We repair presses and rolling mills, and build the transport for our own bays and for works that lease equipment from us. We need a battery rail transfer cart to carry heavy parts between bays.

1. It carries 50 t on level track at up to 20 m/min. Loads are spread over the deck or lie on stiff bearers laid right across it. Their centre is in line with the track, but may be 0.5 m off lengthways.
2. The track is 1,435 mm between the heads of 43 kg/m rails, 70 mm wide, set flush in the floor with a groove 50 mm wide and 35 mm deep inside each. It is rated for 175 kN under any wheel.
3. The loading deck is at least 2.2 × 4.8 m, and no higher than 700 mm above the rail. The whole cart stays within 2.8 × 6.1 m and clears the floor by 50 mm.
4. We drag loads across the deck, so it has no hatches or openings.
5. It runs on 48 V, to suit our chargers, for 3.3 hours loaded. It recharges within 12 hours from a charger in the bay.
6. The battery comes out with the cart on its track, using our pallet truck, which is 51 mm high when lowered. Charging gas is vented to EN 62485-3.
7. A walking operator drives it by cable pendant or by radio. There is an emergency stop on each control and at each end of the cart. Fully loaded, it stops within 0.5 m. Light and sound warn people all round before it moves.
8. Our 10 t bay crane can lift it empty.
9. We build 60 a year. It is a middle-priced product: a long life matters more than the lowest price, but we won't pay for show.
10. We are a plate and welding shop. Our lathe takes 1,000 mm between centres and 300 mm diameter.

The designer's answer:

**Getting 50 t over the wheels**

I start with the wheel load. Allowing 8 t for the cart, the average is 58 t × 9.81 / 4 = 142 kN. With a 4.2 m wheelbase and the load 0.5 m off lengthways, the heavier axle takes 490 × (0.5 + 0.5/4.2) + 39 = 343 kN, or 171 kN a wheel. I design for the track's 175 kN. Without its rounded corners, about 53 mm of the 70 mm head bears. A 500 mm wheel then sees 175,000 / (500 × 53) = 6.6 N/mm² of projected area, within the 7.2 that FEM 1.001 gives for hard wheels before its allowance for slow running.

That wheel reaches 525 mm above the rail with its flange, and the deck may be at 700. The simple layout puts shallow girders wholly above the wheels. With 20 mm of air and a 15 mm deck, 140 mm of girder depth remains. The worst load is one bearer at mid-length: each girder sees 245 kN × 4.2 / 4 = 258 kN m. A 140 deep box with 20 mm flanges 356 wide has a modulus of about 0.77 million mm³, so it would reach 335 MPa. Mild steel yields at 235.

So the girders drop down between the axles, and the wheels run inside them. Each is a box straight over its rail, 316 mm over two 12 mm webs and 455 mm deep. Its modulus is about 3.6 million mm³ without help from the deck. With 21 kN m for the cart's own weight, the stress is 278 / 3.6 = 77 MPa. The deck comes out at 600 mm.

At the wheels only 150 mm of web remains under the top flange. There the wheel's 175 kN acts 165 mm beyond the point where the webs step up, which makes 29 kN m and about 40 MPa, with the bent seat plates working as the lower flange. Two bearers at the deck's very ends, with the load's centre 0.5 m off, are worse: 145 kN × 0.65 m = 94 kN m over the axle, or about 130 MPa. The step has a 75 mm radius.

Seven cross members at 575 mm pitch join the girders, with channel stringers between them. Ribs carry the deck out to channels along both edges. Everything is S235, laser-cut from 12, 15 and 20 mm plate or sawn from channel, flat bar and tube. At 60 a year that needs no tooling, and it suits a welding shop.

**Wheels that stand true without springs**

Each wheel runs between two bearings, one under each web, so the load goes straight up into the girder. Each bearing takes about 88 kN from the wheel. The housing is a corner casting with two feet at right angles, which fit a seat plate bent once. Eight a cart makes 480 a year, enough to pay for a pattern. Ductile iron is sand-cast with 1° of draft, then milled, and the bore is ground.

Welding pulls the frame by more than bearings or gears will accept. I therefore weld on sixteen oversize pads, and mill and tap them afterwards from one datum. Grooves in the housings' feet sit over the pads and take side load; 2 mm shims level the wheels.

The section to watch on the shaft is the 110 mm outer journal where it meets the wheel seat: 88 kN × 88.5 mm = 7.8 kN m, or 60 MPa of rotating bending before side force and the drive's push. That calls for 42CrMo4 and a ground 2.5 mm radius. The wheels are 550 mm over the flange, too big for the lathe, so they are bought finished.

**One drive, and a lathe that stops at 1,000**

Driving one wheel only would be simplest, but the pull would act 752 mm off centre and press the flanges against the rails. A motor at each wheel needs a second reducer and controller. I drive both wheels of one axle from one motor.

A one-piece axle would be 1,856 mm long. I split it into two halves of 924 mm, each in its own two bearings, and join them with a bought gear coupling that takes 1.5 mm of offset. The idle wheels need no link at all, so each gets a 378.5 mm stub axle. That also frees the space between them.

20 m/min is 12.7 rpm at the wheel. A 5.5 kW, 48 V motor at 1,260 rpm needs 99 to 1. It gives 41.7 × 99 × 0.9 = 3,700 N m, which is 14.8 kN at the rail and twice that for starting. Rolling at 1.5% of the weight takes 8.5 kN. The reducer is rated at 7,700 N m against a peak of 7,400, so its margin is thin. It rides on the axle by a hollow shaft, and a lug 395 mm away is held between two rubber buffers. Peak torque puts 18.7 kN on a buffer. On its rounded-off face, 64 mm outside and 34 inside, that is 8 MPa, where a few MPa is usual for rubber. It needs a larger buffer or a longer arm, which isn't in the model yet, and I want that tested. The axle takes the same push, which raises the nearest bearing's load to 88 + 18.7 × 458 / 304 = 116 kN.

The 30 N m spring-applied brake gives 30 × 99 / 0.25 = 11.9 kN at the rail. At 58 t that is 0.20 m/s², or 0.27 m from full speed. One of 60 N m would stop in half of that, but put more load on the leading wheels.

**A battery that leaves under a plain deck**

A hatch is ruled out, so the battery goes between the idle wheels and draws out through the far end. Twenty-four sealed 330 Ah cells at 22 kg weigh 528 kg. Their tray hangs by two angles on the inner seat plates, and its front bar is bolted to two stops. Its floor is 60 mm up, so the 51 mm truck goes under it. The way out is 1,160 mm wide for 1,136 mm over the angles, so it must be wheeled out straight.

Gas collects under the deck. Four half-round vents of 55 mm radius give 190 cm² in the end cross web, and four more do so in the end plate. In series they count as 134 cm², against the 122 required. The seven main cross members have no vents, only small weld openings at their top corners and 49 mm holes for the cable tubes, so little gas gets toward the motor.

**Leads and stops**

Power passes through a 350 A fuse on the tray, a connector, the isolator, a 200 A fuse and the contactor to a 300 A controller, which sits on a 10 mm aluminium panel bolted to the girder web to shed heat. The 35 mm² leads cross the girder in welded sleeves and run along the frame in tubes with bushed ends, the battery's in a tube of their own. Five stops lie in series in two channels: on the box door, in the middle of each end plate, on the pendant and through the radio receiver. Opening the chain cuts the drive and sets the brake.

**Building it**

The frame is welded upside down on its deck, the pads are milled, and it is painted. Each wheel is built up on its axle with both housings and bolted to its pads. The reducer and motor go in with their half axle, and the coupling is then closed. Battery, control box and cables follow. A wheel comes out with its own housings, and the battery's fuse and connector are reached from the far end.

**Against the list**

- 50 t: met for strength, at 77 MPa in the girders at mid-length and about 130 MPa over the axles, against a yield of 235. Long life isn't shown: fatigue of the welds and axles must be worked out before release, from the buyer's yearly count of full loads. A heavy load on small feet between or outside the girders isn't covered.
- 20 m/min: met by ratio and motor speed, 1,260 / 99 × π × 0.5 m = 20 m/min.
- 175 kN a wheel: met standing on true track, at 171 kN. It can be missed in braking. With friction in the gears and wheels helping, a 60 N m brake would reach 60 × 99 / 0.9 / 0.25 + 8,500 N = 35 kN, which adds 35 / 4.2 / 2 = 4.2 kN for each metre of the load's height above the rail. A load whose centre is 0.5 m off and more than about 0.9 m up, 0.3 m above the deck, would then pass the limit. So the brake has 30 N m: 30 × 99 / 0.9 / 0.25 + 8,500 N = 21.7 kN moves that height up to 1.4 m. The motor can pull harder than that, so I set the controller's ramps to 1 s, for 58 t × 0.33 m/s / 1 s = 19 kN. For higher centres I must ask the buyer whether they can sit nearer mid-length. There is no suspension, so uneven rails shift load between wheels, and less than 4 kN is to spare; to be tested. First the shift for each millimetre must be worked out from the frame's stiffness, and the buyer asked how true the rails are. If it is too much, one axle needs a pivot or springs.
- Track fit: met, with 5.5 mm of play at each flange, which reaches 25 mm into the groove. Each wheel overhangs its rail by about 30 mm on the outside, so the floor there must not stand above the rail.
- Deck and height: met, 2.5 × 5.5 m at 600 mm, without openings.
- Overall size: met, 2,500 × 5,556 mm, with the stop buttons at both ends.
- Floor clearance: met, 60 mm under the tray and the reducer's feet.
- 3.3 hours: missed. 330 Ah / 100 A = 3.3 h holds only if the loaded draw stays at 100 A, which is to be tested, and the cells give their full rating at that rate. Lead-acid cells are mostly rated over 5 hours or more and give less in 3.3, and they last only if about a fifth is left in them, so they must be chosen to give 330 / 0.8 = 413 Ah at 100 A. Such cells are larger, and there are only 24 mm free above the bolts and about 100 mm behind the tray, so whether they fit must be checked. Tray and vents then have to be worked out again. The model below doesn't have these cells, and that holds up its release.
- Recharge: 330 Ah / 45 A = 7.3 h, plus the slow finish, for which 4.7 of the 12 hours are left; to be tested. The buyer must still say whether the 48 V chargers give 45 A and suit sealed cells.
- Battery removal: met with the present tray, but with only 9 mm over the truck, 24 mm above the cells' bolts and 12 mm beside each angle, so the opening must be checked on every welded frame.
- Venting: met for the present cells, 134 cm² against 122. That lasts only up to 330 × 134 / 122 = 362 Ah. The new ones need at least 122 × 413 / 330 = 153 cm², so the vents must be enlarged.
- Pendant and radio: met, but the radio handset must be on even when the pendant drives.
- Emergency stops: met on both controls and in the middle of each end. A button on the side of one corner would save 28 mm of length, but anyone at the opposite corner would have to walk round.
- Stop within 0.5 m: 0.27 m, which leaves 0.23 m for the brake's delay; to be tested.
- Warning all round: met by sound, and by light except close in, with a beacon and sounder under each corner. Two under one side wouldn't be seen from the other. They hang 100 mm from the deck's ends, as further in they would be hidden from close in front. Anyone who stands within about 1 m of an end or 0.5 m of a side still sees only the flashes on the floor, and has the sound. Whether those flashes show in a lit bay must be tried; if not, the beacons have to move out to the deck's edges. Four beacons of 10 W would leave 0.3 A of the 24 V supply's 5 A for relays and receiver. With 5 W each, contactor, brake and beacons take 0.9 + 2.1 + 0.8 = 3.8 A.
- 10 t crane: met at 8 t. If two lugs take it all, each hole bears 39,000 / (40 × 20) = 49 MPa. The holes lie 50 mm inside the deck's edge, so the slings need a wide spreader.
- Shop limits: met for all turned parts. Milling the pads takes a machine that reaches over the whole frame, which is still to be confirmed.
- Price: not costed.

design.py (build123d, millimetres) builds the pieces and their assembly, and ends with product, the parts list, where each made piece names the folder of its shop programs. Part 1 of 4:

FILE: design.py
"""Battery rail transfer cart. X runs across the cart, Y along the rails, the drive end is at -Y."""

import math

from build123d import *


# ---- Track and wheels
GAUGE, SIDE_PLAY = 1435, 5.5  # between the heads of 43 kg/m rails
AXLE_Y = 4200 / 2
TREAD_R, WHEEL_W, FLANGE_H, FLANGE_T = 250, 130, 25, 25
TREAD_ROOT, FLANGE_TIP, RIM_CHAMFER = 5, 10, 3
RIM_R, HUB_R, DISH_DEPTH, DISH_SLOPE, DISH_FILLET = 197, 100, 38, 7, 12
WHEEL_HOLE_D, WHEEL_HOLE_R, WHEEL_HOLE_DRAFT = 40, 150, 1.5
AXLE_Z = TREAD_R + FLANGE_H
WHEEL_X = GAUGE / 2 - SIDE_PLAY - FLANGE_T + WHEEL_W / 2

# ---- Deck and frame
DECK_W, DECK_L, DECK_H, DECK_LIP = 2500, 5500, 600, 5  # height above the rail
THIN, PLATE, THICK = 12, 15, 20  # the frame's three plate thicknesses
DECK_Z = FLANGE_H + DECK_H
UNDER_Z = DECK_Z - PLATE
CHANNEL_H, CHANNEL_W, CHANNEL_T = 120, 53, 6  # No. 12 channel, its flanges parallel
TONGUE_H, TONGUE_SNIPE = 94, 12  # of the ribs: the rolled channel (GB/T 706) is 97 clear at its back, with R9 roots
EDGE_X, EDGE_Z = DECK_W / 2 - DECK_LIP, UNDER_Z - CHANNEL_H
END_Y = DECK_L / 2 - DECK_LIP - PLATE
EAR_Z, EAR_X, NOTCH_Z, NOTCH_X, EAR_LAND = 400, (580, 975), 453, 425, 20
GIRDER_W, BOTTOM_W, BOTTOM_Z = 316, 390, 155
TOP_W = 356
WEB_OUT, WEB_IN = WHEEL_X + GIRDER_W / 2, WHEEL_X - GIRDER_W / 2
WEB_Z0, WEB_Z1 = BOTTOM_Z + THICK, UNDER_Z - THICK
GIRDER_WELD = 10  # leg of the fillets between webs and flanges
COPE = 30  # corners cut back for the welds and as vents
TOP_COPE = (TOP_W - GIRDER_W) / 2 + COPE
WHEEL_SLOT_W, WHEEL_SLOT_Y = 176, 1815
PITCH = 575  # of the cross members
STATIONS = [k * PITCH for k in range(-3, 4)]
LUG_Y, LUG_HOLE_D, LUG_HOLE, LUG_TIP_Z, LUG_TIP_R = STATIONS[-1], 40, (1200, 442), 405, 40
CROSS_FLANGE_W, END_CROSS_Z = 200, 480
# The charging gas leaves right under the deck: two plates of 190 cm2 in series count as 134, and EN 62485-3 asks for 122
VENT_R, VENT_X = 55, (-350, -110, 110, 350)
END_CROSS_Y = (LUG_Y + PLATE / 2 + END_Y) / 2
STRINGER_X = 230
BAY_L, END_BAY_L = PITCH - PLATE, END_Y - END_CROSS_Y - PLATE / 2
OUTRIGGER_Z, END_RIB_Y, END_DIAPHRAGM_Y = 410, (2100, 2420), 2450

# ---- Seats of the bearing housings
SEAT, SEAT_W, SEAT_R, SEAT_Z0 = 150, 130, 60, 90  # SEAT: from the axle to both legs of the seat plate
SEAT_BACK_Y, SEAT_TOP_Z = AXLE_Y - SEAT - PLATE, AXLE_Z + SEAT + PLATE
SEAT_RIB_W, SEAT_RIB_Z = 50, 265
GUSSET_TOP, GUSSET_FOOT = 235, 175
# The face, the flanks and the thread of every pad are cut on the welded frame, from one datum
PAD_W, PAD_T, PAD_L, PAD_STOCK, PAD_FLANK, SHIM_T, SHIM_W = 60, 25, 270, 5, 10, 2, 59
TAP_ROOM_D = 38  # in the seat plate, behind each pad's thread

# ---- Bearing housings and caps; Z runs from the wheel outward
HOUSING_GAP, HOUSING_W = 100, 100  # gap: from the middle of the wheel
BARREL_R, BOSS_R, BOSS_H, BOSS_FILLET, HOUSING_DRAFT, HOUSING_FILLET = 128, 124, 5, 2.5, 1, 15
FOOT_L, FOOT_FACE, FOOT_UNDER, FOOT_BOLT, FOOT_CORNER, FOOT_HOLE_D = 185, 130, 95, 155, 30, 22
CAST_STOCK, SPOT_END, SPOT_R = 4, 125, 10
GROOVE_W, GROOVE_FLOOR = PAD_W + 1, SEAT - PAD_T - SHIM_T
BEARING_BORE, BEARING_D, BEARING_W = 110, 200, 53  # spherical roller bearing 22222
BORE_D, BORE_FLOOR, THROAT_D = BEARING_D + 0.02, 25, 136  # H7
SEAL_W, LIP_SQUEEZE, SEAL_PRESS, WHEEL_SEAL, CAP_SEAL = 12, 0.5, 0.4, (130, 160), (100, 130)  # DIN 3760 lip seals
CAP_D, CAP_T, CAP_BOSS_D, CAP_H, CAP_BOLT_R, CAP_BOLTS = 248, 12, 196, 22, 112, 6
SPIGOT_D, SPIGOT_BORE, CAP_ROOM, FLOAT = BEARING_D - 0.1, 184, 6, 1
SPIGOT_L = HOUSING_W - BORE_FLOOR - BEARING_W
NIPPLE_R, NIPPLE_ANGLE, LEAD_IN = 78, 45, 1
ELBOW_H = 12  # from the cap to the axis of an angled nipple

# ---- Axles; Z is the distance from the middle of the cart. Each idle wheel turns on a stub axle of its own
# The drive axle is two halves joined by a gear coupling, as the lathe takes 1000 between centres
AXLE_START, DRIVE_D, COLLAR_D, COLLAR_W = 4, 90, 146, 20
GEAR_BORE, GEAR_FIT, GEAR_HUB_L = 80, 80.06, 172  # seat of the coupling's hub, s6
GEAR_HUB_END = AXLE_START + GEAR_HUB_L
DRIVE_FIT, WHEEL_BORE, WHEEL_FIT, JOURNAL_FIT = DRIVE_D - 0.02, 130, 130.08, BEARING_BORE + 0.02  # h6, s6, m6
LAND_START, NUT_D, NUT_W, NUT_PITCH, RELIEF_D, RELIEF_W = 510, 145, 21.5, 2, 107, 6  # lock nut KMFE 22
WHEEL_IN, WHEEL_OUT = WHEEL_X - WHEEL_W / 2, WHEEL_X + WHEEL_W / 2
OUTER_BEARING = WHEEL_X + HOUSING_GAP + BORE_FLOOR
INNER_SHOULDER = WHEEL_X - HOUSING_GAP - BORE_FLOOR - FLOAT
NUT_FACE = INNER_SHOULDER - BEARING_W
THREAD_START, RELIEF_START = NUT_FACE - NUT_W, NUT_FACE - 4
GRIP_GAP = 2  # seats end short of what is clamped on them
SEAT_END, SHOULDER_R = WHEEL_OUT - GRIP_GAP, 2.5  # the outer journal runs into the wheel seat with a ground radius, under the spacer's chamfer
AXLE_END = OUTER_BEARING + BEARING_W - GRIP_GAP
STUB_START = THREAD_START - 2
CENTRE_D, CENTRE_ANGLE = 10, 60
KEEPER_D, KEEPER_T, KEEPER_BOLT_R, SPACER_BORE = 130, 12, 35, BEARING_BORE + 0.2
# DIN 6885 keys: width, height, length, depth in the shaft, depth in the hub
WHEEL_KEY, REDUCER_KEY, COUPLING_KEY = (32, 18, 110, 11, 7.4), (25, 14, 200, 9, 5.4), (22, 14, 160, 9, 5.4)
MOTOR_KEY = (8, 7, 28, 4, 3.3)
COUPLING_KEY_X, REDUCER_KEY_X = AXLE_START + GEAR_HUB_L / 2, 380
GEAR_HUB_D, GEAR_PITCH_D, GEAR_TEETH = 125, 152, (60, 90)  # the two meshes, 150 apart, take 1.5 of offset between the halves
SLEEVE_D, SLEEVE_L, SLEEVE_WALL, SLEEVE_FLANGE_D, SLEEVE_FLANGE_T = 180, 125, 15, 232, 18
COUPLING_BOLT_R, COUPLING_BOLTS, FITTED_D, FITTED_L = 103, 6, 11, 52
SET_COLLAR_D, SET_COLLAR_W = 125, 22  # DIN 705

# ---- Reducer, about the drive axle
CASE_X0, NOSE_X, CASE_X1, CASE_WALL = 260, 390, 495, 12
CASE_SIDE = [(-445, 105), (-395, 152), (-260, 175), (110, 175), (175, 110)]  # upper half, along the cart and up
CASE_TAPER, CASE_ROUND = (-330, -235), 14
ROOM_X0, ROOM_NOSE_X, ROOM_X1 = 285, 368, 465
CASE_FOOT_Y, CASE_FOOT_L, CASE_FOOT_H = (-205, 80), 60, 190
HOLLOW_D, HOLLOW_X0 = 120, 245
STAGES = [(2, 15, 70), (2.5, 16, 74), (4, 17, 78)]  # module and teeth, from the motor on
STAGE_X, MESH_GAP = [(290, 315), (320, 364), (375, 455)], 0.5
INPUT_AT, PINION_ANGLE = (-320, 0), 20
CENTRES = [m * (a + b) / 2 for m, a, b in STAGES]
PINION_AT = (-CENTRES[2] * math.cos(math.radians(PINION_ANGLE)), -CENTRES[2] * math.sin(math.radians(PINION_ANGLE)))
REACH = math.dist(INPUT_AT, PINION_AT)
MIDDLE_ANGLE = math.atan2(PINION_AT[1], PINION_AT[0] - INPUT_AT[0]) + math.acos((CENTRES[0] ** 2 + REACH**2 - CENTRES[1] ** 2) / (2 * CENTRES[0] * REACH))
MIDDLE_AT = (INPUT_AT[0] + CENTRES[0] * math.cos(MIDDLE_ANGLE), CENTRES[0] * math.sin(MIDDLE_ANGLE))
RATIO = math.prod(b / a for _, a, b in STAGES)
SMALL_BEARING, OUTPUT_BEARING = (30, 62, 16), (HOLLOW_D, 165, 22)  # ball bearings 6206 and 61924
MIDDLE_BEARING, PINION_BEARING = (30, 62, 17.25), (40, 80, 19.75)  # taper roller bearings 30206 and 30208: 14 and 42 kN at peak torque, C0 50 and 68 kN
INPUT_BOSS_D = 78  # round the input shaft's bearing on the wheel's side, where the wall slopes away
LANTERN_D, LANTERN_BORE, LANTERN_FLANGE_D, LANTERN_FLANGE_T = 170, 110, 216, 32
TORQUE_AT, TORQUE_LUG_T, TORQUE_LUG_X = (445, -395), 22, 497
BUFFER_D, BUFFER_H, BUFFER_BORE, BUFFER_WASHER_T, TORQUE_BOLT_HOLE = 80, 27, 30, 10, 21  # each buffer is 30 high when free
FOOT_PLATE_X, FOOT_PLATE_Y, HANGER_Y, CHEEK_X, CHEEK_SPREAD = (400, 525), (-2600, -2440), -2578, 500, 110
FOOT_PLATE_Z = AXLE_Z + TORQUE_LUG_T / 2 + BUFFER_H
RED_COVER, NAME_PLATE, PLUG_AT = (300, 76, 76, 52), (320, 18, 56, 58), (325, -68)  # on the nose: x, z, width, height

# ---- Motor and brake; Z runs from the motor's flange to its free end
MOTOR_X, MOTOR_D, YOKE_L, BAND_L, MOTOR_L, BRAKE_SEAT = 135, 210, 222, 108, 340, 352
BAND_D, BAND_T, BAND_CLAMP_ANGLE = 202, 1, 200
POLE_SCREWS, MOTOR_PLATE = (80, 155), (60, 160, -58, -30)  # plate: from, to, and its angles from the top
YOKE_PLUG_D, YOKE_PLUG_Z, YOKE_PLUG_ANGLE, YOKE_PLUG_SINK = 28, 200, -42, 4
BAND_SCREW_PITCH, RIVET_D, RIVET_INSET = 56, 5, 6
MOTOR_SPIGOT, MOTOR_SHAFT_D, MOTOR_SHAFT_L, STUD_R = 130, 28, 60, 90
ARMATURE_D, ARMATURE, COMMUTATOR_D, COMMUTATOR = 116, (45, 215), 80, (240, 305)
MOTOR_STUDS, MOTOR_STUD_H, MOTOR_STUD_FLATS, MOTOR_BOARD_H = (60, 110), 135, 16, 115  # armature terminals
BOOT_D, BOOT_NECK, BOOT_STRETCH = 28, 10, 1.6  # each boot is stretched by a tenth over its stud
FIELD_PLUG = 165
BRAKE_D, BRAKE_L, BRAKE_BOLT_R, LEVER_L, LEVER_ANGLE = 150, 56, 66, 195, 205
DISC_D, DISC_T, BRAKE_SHAFT_D = 115, 10, 25
JAW_D, JAW_HUB_L, JAW_GAP = 65, 35, 20  # size 28 jaw coupling
MOTOR_Y = -AXLE_Y + INPUT_AT[0]

# ---- Battery: one tray between the idle wheels, which hangs on the inner seat plates and draws out at the far end
CELL, CELLS_IN_ROW, POST_X, POST_D, POST_H = (151, 171, 330), 6, 38, 20, 20  # cases are sold within 2 of these sizes
CELL_GAP, FOAM_T, FOAM_CORNER = 6, 8, 5  # foam is squeezed into every gap; it takes up the cases' scatter and leaves air between them
CELL_X, CELL_Y = CELL[0] + CELL_GAP, CELL[1] + CELL_GAP
TRAY_T, TRAY_Z, TRAY_H, TRAY_FRONT = 4, 85, 325, 2660  # its floor is 60 above the rail: a low pallet truck, 51 high, goes under it
COMPARTMENT_Y = 2 * CELL_Y + CELL_GAP + TRAY_T  # from one of its two compartments to the other
TRAY_L, TRAY_W = CELLS_IN_ROW * CELL_X + CELL_GAP, 2 * COMPARTMENT_Y + TRAY_T
TRAY_Y, DRAIN_D, DRAIN_X = TRAY_FRONT - TRAY_W / 2, 20, (-370, 0, 370)
LID_Z = TRAY_Z + TRAY_T + CELL[2]
ANGLE_W, ANGLE_H, ANGLE_T, ANGLE_L = 90, 56, 7, 700
BAR_L, BAR_W, BAR_Z, TRAY_BOLT_X, TRAY_BOLT_HOLE, TRAY_STOP_X = 1150, 60, 345, 545, 20, (515, 605)  # the front bar is bolted to two stops on the frame
EYE_D, EYE_T, EYE_H, EYE_SKIRT, EYE_PLAY, LINK_D, LUG_L, POST_BOLT_HEAD = 32, 3, 9, 15.5, 0.5, 14, 40, (24, 19, 14)  # links, lugs and bolts are insulated all over
LINER, LINER_Z, CELL_SPACER, CELL_SPACER_Z = (920, 200), TRAY_Z + 120, (340, 50), TRAY_Z + 255
TRAY_FUSE_X, TRAY_FUSE, TRAY_FUSE_FOOT, TRAY_FUSE_SCREW = 290, (140, 50, 54), 20, 80
CONNECTOR, CONNECTOR_NOSE, POLE_PITCH = (80, 55, 25), 26, 25  # SB175 two-pole connector
CONNECTOR_X, CONNECTOR_SCREW_X, CONNECTOR_SCREW_PITCH = -20, 39, 28.6

# ---- Cable ways
TUBE_D, TUBE_T, TUBE_HOLE, TUBE_END = 48, 4, 49, 12
HOLE_DROP = (TUBE_HOLE - TUBE_D) / 2  # with the frame upside down, each tube lies against the deck side of its holes
BUSH_BORE, BUSH_L, BUSH_RIM, BUSH_PRESS = 36, 12, 3, 0.8
CONDUIT_AT, BATTERY_CONDUIT_AT = (-540, 530), (-450, 545)
BATTERY_CONDUIT_Y = (-PITCH - PLATE / 2 - TUBE_END, TRAY_FRONT - 100)
GROMMET_X, GROMMET_D, GROMMET_BORE = (CONDUIT_AT[0], 0, -CONDUIT_AT[0]), 60, 50  # in the end cross webs, level with the conduit
CROSS_TUBE_X = -400
POWER, FIELD, CONTROL, THIN_LEAD, WIRE, CORE = 12, 9, 10, 7, 4, 2.5  # outside diameters: 35 mm2, 2 x 4 or 16 mm2 or 12 x 0.5, 12 x 1, 2 x 1.5 or 7 x 0.5, 2.5 mm2 or a few cores, 1 mm2

# ---- Control box; U runs to the right, V up and D outward from the web
BOX_Y, BOX_W, BOX_H, BOX_D = -1.5 * PITCH, 520, 300, 230
BOX_Z = WEB_Z0 + GIRDER_WELD + 3 + BOX_H / 2  # it lies flat on the web, above the weld, and goes in under the edge channel
SHEET, FRONT_T, SHEET_R = 2, 4, 2
BOX_BOLTS = [(u, v) for u in (-185, 185) for v in (-122, 122)]
ENTRY_D, BATTERY_ENTRY, SIGNAL_ENTRY, MOTOR_ENTRY = 64, (-210, -70), (-210, 70), (210, 70)
ENTRIES = [BATTERY_ENTRY, SIGNAL_ENTRY, MOTOR_ENTRY]
# each lead that leaves the box: its entry, its place in that entry, and its diameter
LEADS = {"plus": (BATTERY_ENTRY, 0, 8, POWER), "minus": (BATTERY_ENTRY, 0, -8, POWER),
         "control": (SIGNAL_ENTRY, 0, 7, CONTROL), "far beacon": (SIGNAL_ENTRY, 6, -6, THIN_LEAD), "far stop": (SIGNAL_ENTRY, -6, -6, THIN_LEAD),
         "M+": (MOTOR_ENTRY, -7, 7, POWER), "M-": (MOTOR_ENTRY, -7, -7, POWER), "field": (MOTOR_ENTRY, 6, -9, FIELD), "brake": (MOTOR_ENTRY, 12, 0, THIN_LEAD),
         "drive end": (MOTOR_ENTRY, 6, 9, THIN_LEAD)}
# The aluminium panel is the controller's heat spreader: it is bolted through the box's back onto the girder's web, on bare faces with heat-sink paste
PANEL_W, PANEL_H, PANEL_T = 340, 264, 10
PANEL_SCREWS = [(u, v) for u in (-158, 158) for v in (-118, 0, 118)]
PANEL_D = SHEET + PANEL_T
OPENING_U, OPENING_H = (-238, 200), 270
DOOR_U, DOOR_H, DOOR_T, DOOR_R, DOOR_GAP = (-258, 215), BOX_H - 4, 4, 15, 6
DOOR_D = BOX_D + DOOR_GAP + DOOR_T
GASKET_INSET, GASKET_W, GASKET_T = 5, 6, 8  # soft sponge, ASTM D1056 2A1, squeezed into the gap with the door shut
HINGE_U, HINGE_V, HINGE_W, LEAF_T, HINGE_SCREW_U, HINGE_SCREW_V, DOOR_SWING = 221, (-90, 90), 40, 6, (-32, 22), (-12, 12), 120
LOCK_AT, CAM_L, CAM_W, CAM_T, CAM_RAMP, CAM_TIP, CAM_LIFT = (-215, 0), 38, 32, 6, 12, 8, 5
LOCK_FLATS, LOCK_WING = 20.1, (56, 8, 24)  # the usual cut-out of quarter-turn locks
DEVICE_HOLE, DEVICE_NOTCH, KEYING_PLAY = 22.5, (3.2, 24.1), 0.3  # IEC 60947-5-1 cut-out: the notch's width, and the size over hole and notch
METER_AT, LAMP_AT, KEY_AT, STOP_AT, RESET_AT = (0, 70), (-80, -20), (0, -20), (80, -20), (80, 70)
SIDE_D, ISOLATOR_V, SOCKET_V, SIDE_HOLE, SIDE_SCREWS, SIDE_STUD, SIDE_REACH = 150, -20, -85, 56, 58, 15, 57
SOCKET_D, SOCKET_H, SOCKET_THREAD_L, SOCKET_CONTACTS = 56, 30, 14, [(0, -11, 8), (0, 11, 8), (12, 0, 4)]
FUSE_AT, FUSE_STUD, FUSE_SCREW, FUSE_H = (-135, -65), 30, 52, 35
CONTACTOR_AT, CONTACTOR_STUD, CONTACTOR_SCREW, CONTACTOR_H = (-70, -65), 25, 52, 92
CONTACTOR_TABS = {"coil +": (-16, 7), "coil -": (-16, -7), "auxiliary in": (16, 7), "auxiliary out": (16, -7), "mirror in": (-16, 21), "mirror out": (16, 21)}
CONTROLLER_AT, CONTROLLER, CONTROLLER_SCREWS, CONTROLLER_H = (52, -60), (170, 140, 70), (154, 124), 82
B_PLUS, B_MINUS, M_PLUS, M_MINUS, FIELD_OUT, LOGIC_IN = (20, -82), (20, -112), (112, -45), (82, -15), (112, -15), (10, -5)
LOGIC_PINS, LOGIC_PITCH = ["enable", "speed", "5 V", "forward", "reverse", "brake output", "48 V"], 5
RAIL_V, RAIL_L, RAIL_SCREW_U, RAIL_H = 75, 300, (-135, 135), 7.5  # EN 60715 top-hat rail 35 x 7.5
MODULE_H, MODULE_D, MODULE_TERMINAL = 90, 65, 35
# One potential to each way of the terminal block
WAYS = ["radio", "on", "unplugged", "reset", "stop 1a", "stop 1b", "stop 2a", "stop 2b", "stop 3a", "stop 3b", "48 V", "0 V", "load 0 V", "24 V", "run",
        "speed", "5 V", "forward", "reverse", "beacon", "brake"]
# Units on the rail: width, and terminals in each row
TERMINALS, SAFETY_RELAY, RELAY, CONVERTER, BREAKER = (5 * len(WAYS), len(WAYS)), (30, 6), (16, 3), (72, 4), (18, 1)
RAIL_ROW, MODULE_GAP = [TERMINALS, SAFETY_RELAY, RELAY, RELAY, RELAY, CONVERTER, BREAKER, BREAKER], 1
TERMINALS_U, SAFETY_U, *RELAY_U, CONVERTER_U, BREAKER_U, CHARGE_BREAKER_U = [
    sum(w + MODULE_GAP for w, _ in RAIL_ROW[:k]) + MODULE_GAP + (width - RAIL_L) / 2 for k, (width, _) in enumerate(RAIL_ROW)]

# ---- Pendant, its bin and the radio receiver; beacons and stops
BIN_Y, BIN_L, BIN_D, BIN_TOP, BIN_LOW, BIN_KNEE = 155, 290, 135, 362, 186, 257
BIN_BACK_TOP, BIN_BOLT_Y, BIN_BOLT_Z = 402, (-100, 100), 384
PENDANT_L, PENDANT_W, PENDANT_H, PENDANT_GLAND = 170, 64, 50, 25
HANDSET_L, HANDSET_W, HANDSET_H = 150, 45, 28
RECEIVER_Y, RECEIVER_Z, RECEIVER = 1025, 455, (120, 120, 150)
RECEIVER_EAR, RECEIVER_EAR_Z, RECEIVER_GLAND_X = 72, -35, 100
BEACON_X, BEACON_Y, BEACON_PLATE, BEACON_SCREW_R = 1150, 2650, 140, 50  # one under each corner
BEACON_Z, BEACON_TUBE_Z = EDGE_Z - THIN, CONDUIT_AT[1]
END_STOP_Z = 545  # one stop in the middle of each end plate
STOP_FLANGE, STOP_SCREWS, STOP_HOLE, STOP_BACK = 60, 44, 24, 45

# ---- Threads and standard parts
COARSE = {4: 0.7, 5: 0.8, 6: 1, 8: 1.25, 10: 1.5, 12: 1.75, 16: 2, 20: 2.5}
CLEAR = {4: 4.5, 5: 5.5, 6: 6.6, 8: 9, 10: 11, 12: 13.5, 16: 17.5, 20: 22}
TAP_DRILL = {4: 3.3, 5: 4.2, 6: 5, 8: 6.8, 10: 8.5, 12: 10.2, 16: 14, 20: 17.5}
HEX_HEAD = {6: (10, 4), 8: (13, 5.3), 10: (16, 6.4), 12: (18, 7.5), 16: (24, 10), 20: (30, 12.5)}
CAP_HEAD = {6: (10, 5), 8: (13, 6)}  # diameter, and the socket across its flats
PAN_HEAD = {4: (8, 3.1), 5: (9.5, 3.7)}
WASHER = {12: (13, 19.5, 2.5), 16: (17, 30.7, 3.4), 20: (21.4, 39, 3.4)}  # DIN 25201
NYLON_NUT = {4: (7, 3.2, 5), 10: (16, 8.4, 11.4)}  # across flats, height of the hexagon, whole height
CAP_THREAD, KEEPER_THREAD = (10, 22, 28), (12, 24, 31)  # size, depth of thread, depth of hole

UP = (Align.CENTER, Align.CENTER, Align.MIN)
DOWN = (Align.CENTER, Align.CENTER, Align.MAX)


# ---- Sketches and features that several pieces share
def outline(points, rounds=()):
    """A closed outline; rounds: (index of a corner, radius)."""
    with BuildSketch() as sketch:
        with BuildLine():
            Polyline(*points, close=True)
        make_face()
        for index, radius in rounds:
            fillet(sketch.vertices().sort_by_distance((*points[index], 0))[0], radius)
    return sketch.sketch


def mirrored(points):
    """The whole of an outline that is symmetric about its Y axis."""
    return points + [(-x, y) for x, y in reversed(points)]


def strip(points, thickness, radius):
    """The section of a folded sheet, from its middle line and its inner bend radius."""
    with BuildSketch() as sketch:
        with BuildLine():
            FilletPolyline(*points, radius=radius + thickness / 2)
        trace(line_width=thickness)
    return sketch.sketch


def plate(shape, thickness, holes=()):
    """A flat plate about its middle plane; holes: (x, y, diameter)."""
    with BuildPart() as part:
        with BuildSketch():
            add(shape)
            for x, y, d in holes:
                with Locations((x, y)):
                    Circle(d / 2, mode=Mode.SUBTRACT)
        extrude(amount=thickness / 2, both=True)
    return part.part


def oblong(x0, x1, y0, y1, radius=0):
    return outline([(x0, y0), (x1, y0), (x1, y1), (x0, y1)], [(k, radius) for k in range(4) if radius])


def turned(points, rounds=()):
    """A solid of revolution about Z from its half section (radius, z)."""
    with BuildPart() as part:
        with BuildSketch(Plane.XZ):
            add(outline(points, rounds))
        revolve(axis=Axis.Z)
    return part.part


def ring_section(bore, outside, z0, z1, edge=LEAD_IN):
    """The half section of a ring with all four edges chamfered."""
    a, b = bore / 2, outside / 2
    return [(a + edge, z0), (b - edge, z0), (b, z0 + edge), (b, z1 - edge), (b - edge, z1), (a + edge, z1), (a, z1 - edge), (a, z0 + edge)]


def stepped(steps, bore=0):
    """The half section of a stepped shaft; steps: (diameter, from, to)."""
    return [(bore / 2, steps[0][1]), *((d / 2, z) for d, z0, z1 in steps for z in (z0, z1)), (bore / 2, steps[-1][2])]


def tapped_hole(d, thread, depth):
    """A blind tapped hole down from z = 0, with the drill's point."""
    core = TAP_DRILL[d] / 2
    return turned([(0, 0), (d / 2, 0), (d / 2, -thread), (core, -thread), (core, -depth), (0, -depth - core / math.tan(math.radians(59)))])


def key_seat(key, shaft_d, z):
    """The round-ended seat of a key on the +X side of a shaft."""
    width, height, length, depth, _ = key
    with BuildPart() as part:
        with BuildSketch(Plane.YZ.offset(shaft_d / 2 - depth)):
            with Locations((0, z)):
                SlotOverall(length, width, rotation=90)
        extrude(amount=height)
    return part.part


def keyway(key, bore, z0, z1):
    """The keyway on the +X side of a hub."""
    with BuildPart() as part:
        with BuildSketch(Plane.XY.offset(z0)):
            add(oblong(0, bore / 2 + key[4], -key[0] / 2, key[0] / 2))
        extrude(amount=z1 - z0)
    return part.part


def polar(radius, count, start=0):
    return [(radius * math.cos(a), radius * math.sin(a)) for a in (math.radians(start + 360 * k / count) for k in range(count))]


def corners(width, height):
    return [(u * width / 2, v * height / 2) for u in (-1, 1) for v in (-1, 1)]


def sector(r0, r1, start, end):
    """A part of a ring between two angles."""
    with BuildSketch() as sketch:
        with BuildLine():
            inner, outer = CenterArc((0, 0), r0, start, end - start), CenterArc((0, 0), r1, start, end - start)
            Line(inner @ 0, outer @ 0)
            Line(inner @ 1, outer @ 1)
        make_face()
    return sketch.sketch


# ---- Frame
def make_deck_plate():
    return plate(oblong(-DECK_W / 2, DECK_W / 2, -DECK_L / 2, DECK_L / 2, DECK_LIP), PLATE)


def make_top_flange():
    return plate(oblong(-TOP_W / 2, TOP_W / 2, -END_Y, END_Y), THICK)


def make_bottom_flange():
    """Forked at both ends, where the wheels run between the webs."""
    side = [(WHEEL_SLOT_W / 2, -WHEEL_SLOT_Y), (WHEEL_SLOT_W / 2, -SEAT_BACK_Y), (BOTTOM_W / 2, -SEAT_BACK_Y)]
    side += [(x, -y) for x, y in reversed(side)]
    return plate(outline(mirrored(side), [(k, COPE) for k in (0, 5, 6, 11)]), THICK)


def girder_web(holes):
    """Full depth between the wheels, and cut back over the seat plates."""
    end = [(SEAT_BACK_Y, WEB_Z0), (SEAT_BACK_Y, SEAT_TOP_Z), (END_Y, SEAT_TOP_Z), (END_Y, WEB_Z1)]
    return plate(outline(mirrored(end), [(k, SEAT_R + PLATE) for k in (1, 6)]), THIN, holes)


BEACON_TUBE_HOLES = [(s * BEACON_Y, BEACON_TUBE_Z - HOLE_DROP, TUBE_HOLE) for s in (-1, 1)]
BOX_TUBE_HOLES = [(BOX_Y - u, BOX_Z + v - HOLE_DROP, TUBE_HOLE) for u, v in ENTRIES] + BEACON_TUBE_HOLES
BOX_WEB_THREADS = [(BOX_Y - u, BOX_Z + v, d) for places, d in ((BOX_BOLTS, 10), (PANEL_SCREWS, 8)) for u, v in places]
BIN_TUBE_HOLES = [(RECEIVER_Y, RECEIVER_Z - HOLE_DROP, TUBE_HOLE)] + BEACON_TUBE_HOLES
BIN_WEB_THREADS = [(BIN_Y + y, BIN_BOLT_Z, 8) for y in BIN_BOLT_Y] + [(RECEIVER_Y + s * RECEIVER_EAR, RECEIVER_Z + RECEIVER_EAR_Z, 8) for s in (-1, 1)]


def make_bin_side_web():
    return girder_web(BIN_TUBE_HOLES + BIN_WEB_THREADS)


def make_bin_side_inner_web():
    return girder_web(BIN_TUBE_HOLES)


def make_box_side_web():
    return girder_web(BOX_TUBE_HOLES + BOX_WEB_THREADS)


def make_box_side_inner_web():
    return girder_web(BOX_TUBE_HOLES)


def diaphragm(z0):
    x = GIRDER_W / 2 - THIN
    return plate(outline(mirrored([(x - COPE, z0), (x, z0 + COPE), (x, WEB_Z1 - COPE), (x - COPE, WEB_Z1)])), PLATE)


def make_diaphragm():
    return diaphragm(WEB_Z0)


def make_end_diaphragm():
    return diaphragm(SEAT_TOP_Z)


def under_deck(x, way):
    """The corner of a plate that passes the top flange of a girder, from its web at x to the deck."""
    return [(x, WEB_Z1 - COPE), (x + way * (TOP_COPE - COPE), WEB_Z1 - COPE / 2), (x + way * TOP_COPE, UNDER_Z)]


VENTS = [(x, UNDER_Z, 2 * VENT_R) for x in VENT_X]


CONDUIT_HOLE, BATTERY_CONDUIT_HOLE = [(x, z - HOLE_DROP, TUBE_HOLE) for x, z in (CONDUIT_AT, BATTERY_CONDUIT_AT)]


def cross_web(z0, holes):
    return plate(outline(mirrored([(WEB_IN, z0), *under_deck(WEB_IN, -1)])), PLATE, holes)


def make_cross_web():
    """It has no vents, so that the charging gas stays out of the other bays and away from the motor."""
    return cross_web(WEB_Z0 + THICK, [CONDUIT_HOLE, BATTERY_CONDUIT_HOLE])


def make_end_cross_web():
    return cross_web(END_CROSS_Z, [BATTERY_CONDUIT_HOLE, *((x, CONDUIT_AT[1], GROMMET_D) for x in GROMMET_X), *VENTS])


def make_cross_flange():
    return plate(oblong(-WEB_IN, WEB_IN, -CROSS_FLANGE_W / 2, CROSS_FLANGE_W / 2), THICK)


TRAY_THREAD = [(TRAY_BOLT_X, BAR_Z, 16)]


def make_tray_stop():
    """It hangs under an inner seat plate; the tray's front bar runs up against it."""
    (x0, x1), low, top = TRAY_STOP_X, BAR_Z - BAR_W / 2, SEAT_TOP_Z - PLATE
    return plate(outline([(x0, low), (x1, low), (x1, top), (x0, top)], [(0, THICK / 2), (1, THICK / 2)]), THICK, TRAY_THREAD)


def channel(length):
    x = CHANNEL_H / 2
    return plate(outline(mirrored([(x, 0), (x, CHANNEL_W), (x - CHANNEL_T, CHANNEL_W), (x - CHANNEL_T, CHANNEL_T)])), length)


def make_edge_channel():
    return channel(2 * END_Y)


def make_stringer():
    return channel(BAY_L)


def make_end_stringer():
    return channel(END_BAY_L)


EAR = [(EAR_X[0], EAR_Z), (EAR_X[1], EAR_Z), (EDGE_X - EAR_LAND, EDGE_Z), (EDGE_X, EDGE_Z), (EDGE_X, UNDER_Z)]
END_STOP_HOLES = [(0, END_STOP_Z, STOP_HOLE), *((x, END_STOP_Z + z, 5) for x, z in corners(STOP_SCREWS, STOP_SCREWS))]


def make_end_plate():
    return plate(outline(mirrored([(NOTCH_X, NOTCH_Z), *EAR])), PLATE, END_STOP_HOLES)


def make_far_end_plate():
    """The battery tray draws out between its ears"""
    points = mirrored([(EAR_X[0], END_CROSS_Z), *EAR])
    return plate(outline(points, [(0, PLATE), (-1, PLATE)]), PLATE, [*VENTS, *END_STOP_HOLES])


def overhang_rib(root):
    """A rib from the girder to the edge channel, whose tongue reaches the channel's back."""
    toe, back, low, high = EDGE_X - CHANNEL_W, EDGE_X - CHANNEL_T, EDGE_Z + (CHANNEL_H - TONGUE_H) / 2, UNDER_Z - (CHANNEL_H - TONGUE_H) / 2
    tip = [(back - TONGUE_SNIPE, low), (back, low + TONGUE_SNIPE), (back, high - TONGUE_SNIPE), (back - TONGUE_SNIPE, high)]
    return plate(outline([*root, (toe - THIN, low), *tip, (toe - THIN, high), (toe - THIN, UNDER_Z), *reversed(under_deck(WEB_OUT, 1))]), THIN)


def make_outrigger():
    return overhang_rib([(WEB_OUT, OUTRIGGER_Z)])


def make_end_rib():
    return overhang_rib([(WEB_OUT, SEAT_TOP_Z), (WEB_OUT + SEAT_W / 2, SEAT_TOP_Z)])


def make_lifting_lug():
    toe = EDGE_X - CHANNEL_W
    points = [(WEB_OUT, WEB_Z0), (WHEEL_X + BOTTOM_W / 2, WEB_Z0), (EDGE_X, LUG_TIP_Z), (EDGE_X, EDGE_Z), (toe, EDGE_Z), (toe, UNDER_Z)]
    return plate(outline([*points, *reversed(under_deck(WEB_OUT, 1))], [(2, LUG_TIP_R)]), THICK, [(*LUG_HOLE, LUG_HOLE_D)])


SEAT_LINE = [(SEAT_BACK_Y + PLATE / 2, SEAT_Z0), (SEAT_BACK_Y + PLATE / 2, SEAT_TOP_Z - PLATE / 2), (END_Y, SEAT_TOP_Z - PLATE / 2)]


def make_seat_plate():
    with BuildPart() as part:
        add(plate(strip(SEAT_LINE, PLATE, SEAT_R), SEAT_W))
        with Locations(Plane((SEAT_BACK_Y, AXLE_Z - FOOT_BOLT, 0), z_dir=(1, 0, 0)), Plane((AXLE_Y + FOOT_BOLT, SEAT_TOP_Z, 0), z_dir=(0, -1, 0))):
            Cylinder(TAP_ROOM_D / 2, PLATE, align=UP, mode=Mode.SUBTRACT)
    return part.part


def make_seat_rib():
    length = SEAT_BACK_Y - LUG_Y - THICK / 2
    return plate(oblong(-SEAT_RIB_W / 2, SEAT_RIB_W / 2, -length / 2, length / 2), THIN)


def make_seat_gusset():
    return plate(outline([(SEAT_BACK_Y, SEAT_Z0), (SEAT_BACK_Y, BOTTOM_Z), (SEAT_BACK_Y - GUSSET_TOP, BOTTOM_Z), (SEAT_BACK_Y - GUSSET_FOOT, SEAT_Z0)]), THIN)


def make_bearing_pad():
    """X runs from the axle toward the corner of the seat; the milled face is z = 0, and the wider foot is welded."""
    with BuildPart() as part:
        with BuildSketch(Plane.YZ.offset(-FOOT_L)):
            add(outline(mirrored([(PAD_W / 2, 0), (PAD_W / 2, PAD_FLANK), (PAD_W / 2 + PAD_STOCK, PAD_FLANK), (PAD_W / 2 + PAD_STOCK, PAD_T)])))
        extrude(amount=PAD_L, dir=(1, 0, 0))
        with Locations((-FOOT_BOLT, 0)):
            Hole(20 / 2)
    return part.part


def make_shim():
    return plate(oblong(-FOOT_L, PAD_L - FOOT_L, -SHIM_W / 2, SHIM_W / 2, SHIM_T), SHIM_T, [(-FOOT_BOLT, 0, FOOT_HOLE_D)])


TORQUE_THREAD = [(TORQUE_AT[0], TORQUE_AT[1] - AXLE_Y, 20)]


def make_torque_foot():
    return plate(oblong(*FOOT_PLATE_X, *FOOT_PLATE_Y, 5), THICK, TORQUE_THREAD)


def make_torque_hanger():
    return plate(oblong(FOOT_PLATE_X[0] + PLATE, CHEEK_X - PLATE / 2, FOOT_PLATE_Z + THICK, UNDER_Z), PLATE)


def make_torque_cheek():
    y0, y1, z = FOOT_PLATE_Y[0] + THIN, FOOT_PLATE_Y[1] - THIN, FOOT_PLATE_Z + THICK
    return plate(outline([(y0, z), (y1, z), (y1 + CHEEK_SPREAD, UNDER_Z), (y0 - CHEEK_SPREAD, UNDER_Z)]), PLATE)


BEACON_THREADS = [(x, y, 5) for x, y in polar(BEACON_SCREW_R, 3, -90)]


def make_beacon_plate():
    half = BEACON_PLATE / 2
    return plate(outline(mirrored([(half, -half), (half, half)]), [(0, COPE), (3, COPE)]), THIN, [(0, 0, 24), *BEACON_THREADS])


TUBE_LENGTHS = {"Girder sleeve": GIRDER_W + 2 * TUBE_END, "Cross conduit": WEB_OUT + TUBE_END - CROSS_TUBE_X,
                "Short conduit": PITCH + PLATE + 2 * TUBE_END, "Long conduit": 2 * PITCH + PLATE + 2 * TUBE_END,
                "Battery conduit": BATTERY_CONDUIT_Y[1] - BATTERY_CONDUIT_Y[0]}


def tube(length):
    with BuildPart() as part:
        with BuildSketch():
            Circle(TUBE_D / 2)
            Circle(TUBE_D / 2 - TUBE_T, mode=Mode.SUBTRACT)
        extrude(amount=length / 2, both=True)
    return part.part


def make_girder_sleeve():
    return tube(TUBE_LENGTHS["Girder sleeve"])


def make_cross_conduit():
    return tube(TUBE_LENGTHS["Cross conduit"])


def make_short_conduit():
    return tube(TUBE_LENGTHS["Short conduit"])


def make_long_conduit():
    return tube(TUBE_LENGTHS["Long conduit"])


def make_battery_conduit():
    return tube(TUBE_LENGTHS["Battery conduit"])


def tube_insert(bore):
    """A rubber insert that is pushed into a tube; z = 0 lies on the tube's end."""
    a, b, c = bore / 2, (TUBE_D + BUSH_PRESS) / 2 - TUBE_T, TUBE_D / 2
    return turned([(a, -BUSH_L), (b - 1, -BUSH_L), (b, 2 - BUSH_L), (b, 0), (c, 0), (c, BUSH_RIM), (a, BUSH_RIM)], [(5, 1), (6, 2.5)] if bore else [(5, 1)])


def make_conduit_bush():
    """It keeps the cables off the tube's cut edge."""
    return tube_insert(BUSH_BORE)


def make_cable_grip(entry):
    """It closes one entry of the control box, and grips each lead; its holes are drawn as the leads stretch them."""
    with BuildPart() as part:
        add(tube_insert(0))
        for way_in, u, v, d in LEADS.values():
            if way_in == entry:
                with Locations((u, v)):
                    Hole(d / 2)
    return part.part


# ---- Wheelsets
def wheel_dish(side):
    """The cast hollow in one face of the wheel, drawn on past that face."""
    face, floor = side * WHEEL_W / 2, side * (WHEEL_W / 2 - DISH_DEPTH)
    past = 2 * face - floor
    points = [(HUB_R + DISH_SLOPE, floor), (RIM_R - DISH_SLOPE, floor), (RIM_R + DISH_SLOPE, past), (HUB_R - DISH_SLOPE, past)]
    return turned(points, [(0, DISH_FILLET), (1, DISH_FILLET)])


def wheel_hole():
    r, z = WHEEL_HOLE_D / 2, WHEEL_W / 2 - DISH_DEPTH
    return turned([(0, -z), (r + WHEEL_HOLE_DRAFT, -z), (r, 0), (r + WHEEL_HOLE_DRAFT, z), (0, z)])


def make_wheel():
    """A crane wheel, bought turned, hardened, bored and keywayed, as it swings wider than the lathe; its single flange is at -Z."""
    half, bore, tip = WHEEL_W / 2, WHEEL_BORE / 2, TREAD_R + FLANGE_H
    section = [(bore + LEAD_IN, -half), (tip - RIM_CHAMFER, -half), (tip, RIM_CHAMFER - half), (tip, FLANGE_T - half), (TREAD_R, FLANGE_T - half),
               (TREAD_R, half - RIM_CHAMFER), (TREAD_R - RIM_CHAMFER, half), (bore + LEAD_IN, half), (bore, half - LEAD_IN), (bore, LEAD_IN - half)]
    with BuildPart() as part:
        add(turned(section, [(3, FLANGE_TIP), (4, TREAD_ROOT)]))
        for side in (-1, 1):
            add(wheel_dish(side), mode=Mode.SUBTRACT)
        with Locations(*polar(WHEEL_HOLE_R, 2, 90)):
            add(wheel_hole(), mode=Mode.SUBTRACT)
        add(keyway(WHEEL_KEY, WHEEL_BORE, -half, half), mode=Mode.SUBTRACT)
    return part.part


AXLE_STEPS = [(GEAR_FIT, AXLE_START, GEAR_HUB_END), (DRIVE_FIT, GEAR_HUB_END, LAND_START), (CAP_SEAL[0], LAND_START, THREAD_START), (BEARING_BORE, THREAD_START, RELIEF_START),
              (RELIEF_D, RELIEF_START, RELIEF_START + RELIEF_W), (JOURNAL_FIT, RELIEF_START + RELIEF_W, INNER_SHOULDER),
              (WHEEL_SEAL[0], INNER_SHOULDER, WHEEL_IN - COLLAR_W), (COLLAR_D, WHEEL_IN - COLLAR_W, WHEEL_IN),
              (WHEEL_FIT, WHEEL_IN, SEAT_END), (JOURNAL_FIT, SEAT_END, AXLE_END)]
AXLE_CHAMFERS = [(0, 1, 1), (1, 1, 1), (2, 1, 1), (3, 1, 1.5), (6, 1, 1), (7, 1, 1), (7, 2, 1), (8, 2, 1), (9, 2, 1)]  # step, which end, size
HALF_STEPS = dict(enumerate(AXLE_STEPS))
STUB_STEPS = {k: (d, max(z0, STUB_START), z1) for k, (d, z0, z1) in HALF_STEPS.items() if z0 >= THREAD_START}  # the same steps, from the lock nut's thread outward
STUB_KEYS = [(WHEEL_KEY, WHEEL_BORE, WHEEL_X)]
AXLE_KEYS = STUB_KEYS + [(COUPLING_KEY, GEAR_BORE, COUPLING_KEY_X)]
DRIVE_AXLE_KEYS = AXLE_KEYS + [(REDUCER_KEY, DRIVE_D, REDUCER_KEY_X)]
CENTRE_DEPTH = CENTRE_D / 2 / math.tan(math.radians(CENTRE_ANGLE / 2))


def axle(steps, keys):
    with BuildPart() as part:
        with BuildSketch(Plane.XZ) as section:
            add(outline(stepped(list(steps.values()))))
            for step, end, size in AXLE_CHAMFERS:
                if step in steps:
                    chamfer(section.vertices().sort_by_distance((steps[step][0] / 2, steps[step][end], 0))[0], size)
            fillet(section.vertices().sort_by_distance((JOURNAL_FIT / 2, SEAT_END, 0))[0], SHOULDER_R)
            for z, way in ((steps[min(steps)][1], 1), (AXLE_END, -1)):
                add(outline([(0, z), (CENTRE_D / 2, z), (0, z + way * CENTRE_DEPTH)]), mode=Mode.SUBTRACT)
        revolve(axis=Axis.Z)
        for key, d, z in keys:
            add(key_seat(key, d, z), mode=Mode.SUBTRACT)
        with Locations(*[(x, y, AXLE_END) for x, y in polar(KEEPER_BOLT_R, 3)]):
            add(tapped_hole(*KEEPER_THREAD), mode=Mode.SUBTRACT)
    return part.part


def make_half_axle():
    return axle(HALF_STEPS, AXLE_KEYS)


def make_drive_half_axle():
    return axle(HALF_STEPS, DRIVE_AXLE_KEYS)


def make_stub_axle():
    return axle(STUB_STEPS, STUB_KEYS)


def make_coupling_hub():
    """Its crowned teeth are drawn to their pitch circle"""
    with BuildPart() as part:
        add(turned(ring_section(GEAR_BORE, GEAR_HUB_D, AXLE_START, GEAR_HUB_END)))
        add(turned(ring_section(GEAR_HUB_D - 4, GEAR_PITCH_D - 0.1, *GEAR_TEETH)))
        add(keyway(COUPLING_KEY, GEAR_BORE, AXLE_START, GEAR_HUB_END), mode=Mode.SUBTRACT)
    return part.part


def make_coupling_sleeve():
    """It holds the grease, and rocks on the hub's teeth; z = 0 lies on the other sleeve's flange."""
    mesh, lip, body, rim, floor = GEAR_PITCH_D / 2, GEAR_HUB_D / 2 + 1, SLEEVE_D / 2, SLEEVE_FLANGE_D / 2, SLEEVE_L - SLEEVE_WALL
    with BuildPart() as part:
        add(turned([(mesh, 0), (rim - LEAD_IN, 0), (rim, LEAD_IN), (rim, SLEEVE_FLANGE_T), (body, SLEEVE_FLANGE_T), (body, SLEEVE_L), (lip, SLEEVE_L), (lip, floor), (mesh, floor)], [(4, 2), (5, 6)]))
        with PolarLocations(COUPLING_BOLT_R, COUPLING_BOLTS):
            Hole(FITTED_D / 2)
    return part.part


SPACER_L, SPACER_FLANGE_D, SPACER_FLANGE_T = OUTER_BEARING - WHEEL_OUT, 150, 12


def make_wheel_spacer():
    """Its flange holds the wheel against the collar, and the outer seal runs on it."""
    a, b, c, e = SPACER_BORE / 2, WHEEL_SEAL[0] / 2, SPACER_FLANGE_D / 2, LEAD_IN
    return turned([(a + e, 0), (c, 0), (c, SPACER_FLANGE_T - e), (c - e, SPACER_FLANGE_T), (b, SPACER_FLANGE_T), (b, SPACER_L - e), (b - e, SPACER_L), (a + e, SPACER_L), (a, SPACER_L - e), (a, e)])


def make_axle_keeper():
    r = KEEPER_D / 2
    with BuildPart() as part:
        add(turned([(0, 0), (r, 0), (r, KEEPER_T - LEAD_IN), (r - LEAD_IN, KEEPER_T), (0, KEEPER_T)]))
        with PolarLocations(KEEPER_BOLT_R, 3):
            Hole(CLEAR[12] / 2)
    return part.part


FEET = [Plane((0, 0, HOUSING_W / 2), (0, 1, 0), (1, 0, 0)), Plane((0, 0, HOUSING_W / 2), (1, 0, 0), (0, 1, 0))]

def housing_casting(stock):
    """Barrel and both feet as cast, with draft from the middle; stock: on the two bosses."""
    face, under = FOOT_FACE + CAST_STOCK, FOOT_UNDER - CAST_STOCK
    feet = [(-FOOT_L, under), (0, under), (under, 0), (under, -FOOT_L), (face, -FOOT_L), (face, face - FOOT_CORNER - CAST_STOCK), (face - FOOT_CORNER - CAST_STOCK, face), (-FOOT_L, face)]
    with BuildPart() as part:
        with BuildSketch(Plane.XY.offset(HOUSING_W / 2)) as section:
            add(outline(feet, [(k, 5) for k in (0, 3)]))
            Circle(BARREL_R)
            fillet([v for v in section.vertices() if abs(math.hypot(v.X, v.Y) - BARREL_R) < 0.01 and abs(max(v.X, v.Y) - under) < 0.01], HOUSING_FILLET)
        extrude(amount=HOUSING_W / 2 - BOSS_H, both=True, taper=HOUSING_DRAFT)
        lean = math.tan(math.radians(HOUSING_DRAFT))
        boss = [(0, -stock), (BOSS_R - stock * lean, -stock), (BOSS_R + BOSS_H * lean, BOSS_H), (BARREL_R - 1, BOSS_H)]
        add(turned(boss + [(r, HOUSING_W - z) for r, z in reversed(boss)], [(k, BOSS_FILLET) for k in (2, 5)]))
    return part.part


def make_bearing_housing():
    """Corner housing: its feet face +X and +Y, and their grooves sit over the pads. The wheel is at -Z."""
    seal, throat, bore = WHEEL_SEAL[1] / 2, THROAT_D / 2, BORE_D / 2
    with BuildPart() as part:
        add(housing_casting(0))
        add(turned([(0, 0), (seal + LEAD_IN, 0), (seal, LEAD_IN), (seal, SEAL_W), (throat, SEAL_W), (throat, BORE_FLOOR), (bore, BORE_FLOOR),
                    (bore, HOUSING_W - LEAD_IN), (bore + LEAD_IN, HOUSING_W), (0, HOUSING_W)]), mode=Mode.SUBTRACT)
        for foot in FEET:
            with Locations(foot.offset(FOOT_FACE)):
                Box(3 * FOOT_L, HOUSING_W, 2 * CAST_STOCK, align=UP, mode=Mode.SUBTRACT)
            with Locations(foot.offset(GROOVE_FLOOR)):
                Box(3 * FOOT_L, GROOVE_W, 4 * CAST_STOCK, align=UP, mode=Mode.SUBTRACT)
                with Locations((-FOOT_BOLT, 0)):
                    Cylinder(FOOT_HOLE_D / 2, GROOVE_FLOOR - FOOT_UNDER, align=DOWN, mode=Mode.SUBTRACT)
        with BuildSketch():  # faces for the bolt heads
            along, across = (-FOOT_L - 3 * SPOT_R, -SPOT_END), (FOOT_UNDER - 2 * SPOT_R - 1, FOOT_UNDER)
            add(oblong(*along, *across, SPOT_R))
            add(oblong(*across, *along, SPOT_R))
        extrude(amount=HOUSING_W, mode=Mode.SUBTRACT)
        with Locations(*[(x, y, HOUSING_W) for x, y in polar(CAP_BOLT_R, CAP_BOLTS, 45)]):
            add(tapped_hole(*CAP_THREAD), mode=Mode.SUBTRACT)
    return part.part


def cap_outside(spigot):
    """From the end of the spigot round to the top of the boss; z = 0 lies on the housing."""
    s, c, b, e = SPIGOT_D / 2, CAP_D / 2, CAP_BOSS_D / 2, LEAD_IN
    return [(SPIGOT_BORE / 2, -spigot), (s - e, -spigot), (s, e - spigot), (s, 0), (c, 0), (c, CAP_T - e), (c - e, CAP_T), (b, CAP_T), (b, CAP_H - RIM_CHAMFER), (b - RIM_CHAMFER, CAP_H)]


def cap(section):
    with BuildPart() as part:
        add(turned(section))
        with PolarLocations(CAP_BOLT_R, CAP_BOLTS, 45):
            Hole(CLEAR[10] / 2)
        with PolarLocations(NIPPLE_R, 1, NIPPLE_ANGLE):
            Hole(8 / 2)
    return part.part


INNER_SPIGOT_L, CAP_THROAT_D = SPIGOT_L - 2 * FLOAT, CAP_SEAL[0] + 4


def blind_cap(spigot):
    return cap([*cap_outside(spigot), (0, CAP_H), (0, CAP_ROOM), (SPIGOT_BORE / 2, CAP_ROOM)])


def make_blind_cap():
    """Its spigot holds the outer bearing, which locates the wheel."""
    return blind_cap(SPIGOT_L)


def make_inner_blind_cap():
    """It closes the end of a stub axle; its spigot is short, so that the inner bearing floats."""
    return blind_cap(INNER_SPIGOT_L)


def make_through_cap():
    """Its spigot is short too. The seal goes in from the bearing's side, so that the grease presses it onto its shoulder."""
    seal, throat, floor = CAP_SEAL[1] / 2, CAP_THROAT_D / 2, CAP_ROOM + SEAL_W
    return cap([*cap_outside(INNER_SPIGOT_L), (throat, CAP_H), (throat, floor), (seal, floor), (seal, CAP_ROOM + LEAD_IN), (seal + LEAD_IN, CAP_ROOM), (SPIGOT_BORE / 2, CAP_ROOM)])


RACE_R = 91  # radius of the bearing's spherical raceway


def make_bearing_outer():
    with BuildPart() as part:
        with BuildSketch(Plane.XZ):
            add(oblong(BEARING_BORE / 2, BEARING_D / 2, 0, BEARING_W, 2))
            with Locations((0, BEARING_W / 2)):
                Circle(RACE_R, mode=Mode.SUBTRACT)
        revolve(axis=Axis.Z)
    return part.part


def make_bearing_inner():
    """The inner ring with its two rows of rollers, each drawn as a ring"""
    with BuildPart() as part:
        with BuildSketch(Plane.XZ):
            for z in (3, BEARING_W / 2 + 2):
                add(oblong(BEARING_BORE / 2 + 5, BEARING_D / 2, z, z + BEARING_W / 2 - 5))
            with Locations((0, BEARING_W / 2)):
                Circle(RACE_R - 0.05, mode=Mode.INTERSECT)
            add(oblong(BEARING_BORE / 2, BEARING_BORE / 2 + 12, 0, BEARING_W, 2))
        revolve(axis=Axis.Z)
    return part.part


def make_lip_seal(bore, outside, width=SEAL_W):
    """Its back is z = 0, and its lip faces +Z."""
    a, b = bore / 2 - LIP_SQUEEZE, (outside + SEAL_PRESS) / 2
    return turned([(a + 2, 0), (b, 0), (b, width), (b - 2, width), (b - 2, 2), (a + 4, 2), (a + 4, width - 2), (a, width - 2), (a, width - 4)])


def make_lock_nut():
    with BuildPart() as part:
        add(turned(ring_section(BEARING_BORE, NUT_D, 0, NUT_W)))
        with PolarLocations(NUT_D / 2, 4):
            Box(12, 14, NUT_W, align=UP, mode=Mode.SUBTRACT)
    return part.part


def make_set_collar():
    with BuildPart() as part:
        add(turned(ring_section(DRIVE_D, SET_COLLAR_D, -SET_COLLAR_W / 2, SET_COLLAR_W / 2)))
        with BuildSketch(Plane.XZ):
            Circle(12 / 2)
        extrude(amount=SET_COLLAR_D, mode=Mode.SUBTRACT)
    return part.part


def make_key(key):
    return key_seat(key, 2 * key[3], 0)


def make_grease_nipple():
    with BuildPart() as part:
        add(turned([(0, -6), (4, -6), (4, 4), (2.5, 6), (3.2, 9), (2, 11), (0, 11)]))
        with BuildSketch():
            RegularPolygon(9 / 2, 6, major_radius=False)
        extrude(amount=4)
    return part.part


def make_angled_nipple():
    """Its head points along X, so that the grease gun comes in from the rim of the cap."""
    with BuildPart() as part:
        Cylinder(8 / 2, 6, align=DOWN)
        with BuildSketch():
            RectangleRounded(9, 9, 1)
        extrude(amount=ELBOW_H + 4.5)
        with Locations(Plane.YZ * Pos(0, ELBOW_H)):
            add(turned([(0, 0), (4, 0), (4, 8), (2.5, 10), (3.2, 13), (2, 15), (0, 15)]))
    return part.part


# ---- Reducer: a bought parallel-shaft helical unit; gears are drawn to their pitch circles
def across(y, z, x=0):
    """A plane square to the axle, its X upward."""
    return Plane((x, y, z), (0, 0, 1), (1, 0, 0))


def case_body(wall, x0, nose, x1):
    half = [(y + wall * (1 if y < 0 else -1), z - wall) for y, z in CASE_SIDE]
    side = half + [(y, -z) for y, z in reversed(half)]
    front, back = CASE_SIDE[0][0] - 1, CASE_SIDE[-1][0] + 1
    with BuildPart() as part:
        with BuildSketch(Plane.YZ.offset(x0)):
            add(outline(side, [(k, 3 * CASE_ROUND) for k in (1, 2, 3, 4, 5, 6, 7, 8)]))
        extrude(amount=x1 - x0)
        with BuildSketch():
            add(outline([(x0 - 1, front), (nose, front), (nose, CASE_TAPER[0]), (x1 + 1, CASE_TAPER[1]), (x1 + 1, back), (x0 - 1, back)], [(2, 3 * CASE_ROUND)]))
        extrude(amount=CASE_FOOT_H, both=True, mode=Mode.INTERSECT)
    return part.part


# each shaft: its place, its bearing, and where the bearing on the wheel's side begins
REDUCER_SHAFTS = [(INPUT_AT, SMALL_BEARING, ROOM_NOSE_X), (MIDDLE_AT, MIDDLE_BEARING, ROOM_NOSE_X), (PINION_AT, PINION_BEARING, ROOM_X1), ((0, 0), OUTPUT_BEARING, ROOM_X1)]
OUTPUT_SEAL, INPUT_SEAL, BORE_CAP_T = (HOLLOW_D, 150, 8), (30, 52, 8), 10
LANTERN_X, OUTPUT_BOSS_X, OUTPUT_BOSS_R = CASE_X0 - 5, (CASE_X0 - 8, CASE_X1 + 8), 105
JAW_X = MOTOR_X + MOTOR_SHAFT_L + JAW_GAP / 2
JAW_SCREW = (JAW_GAP + JAW_HUB_L) / 2
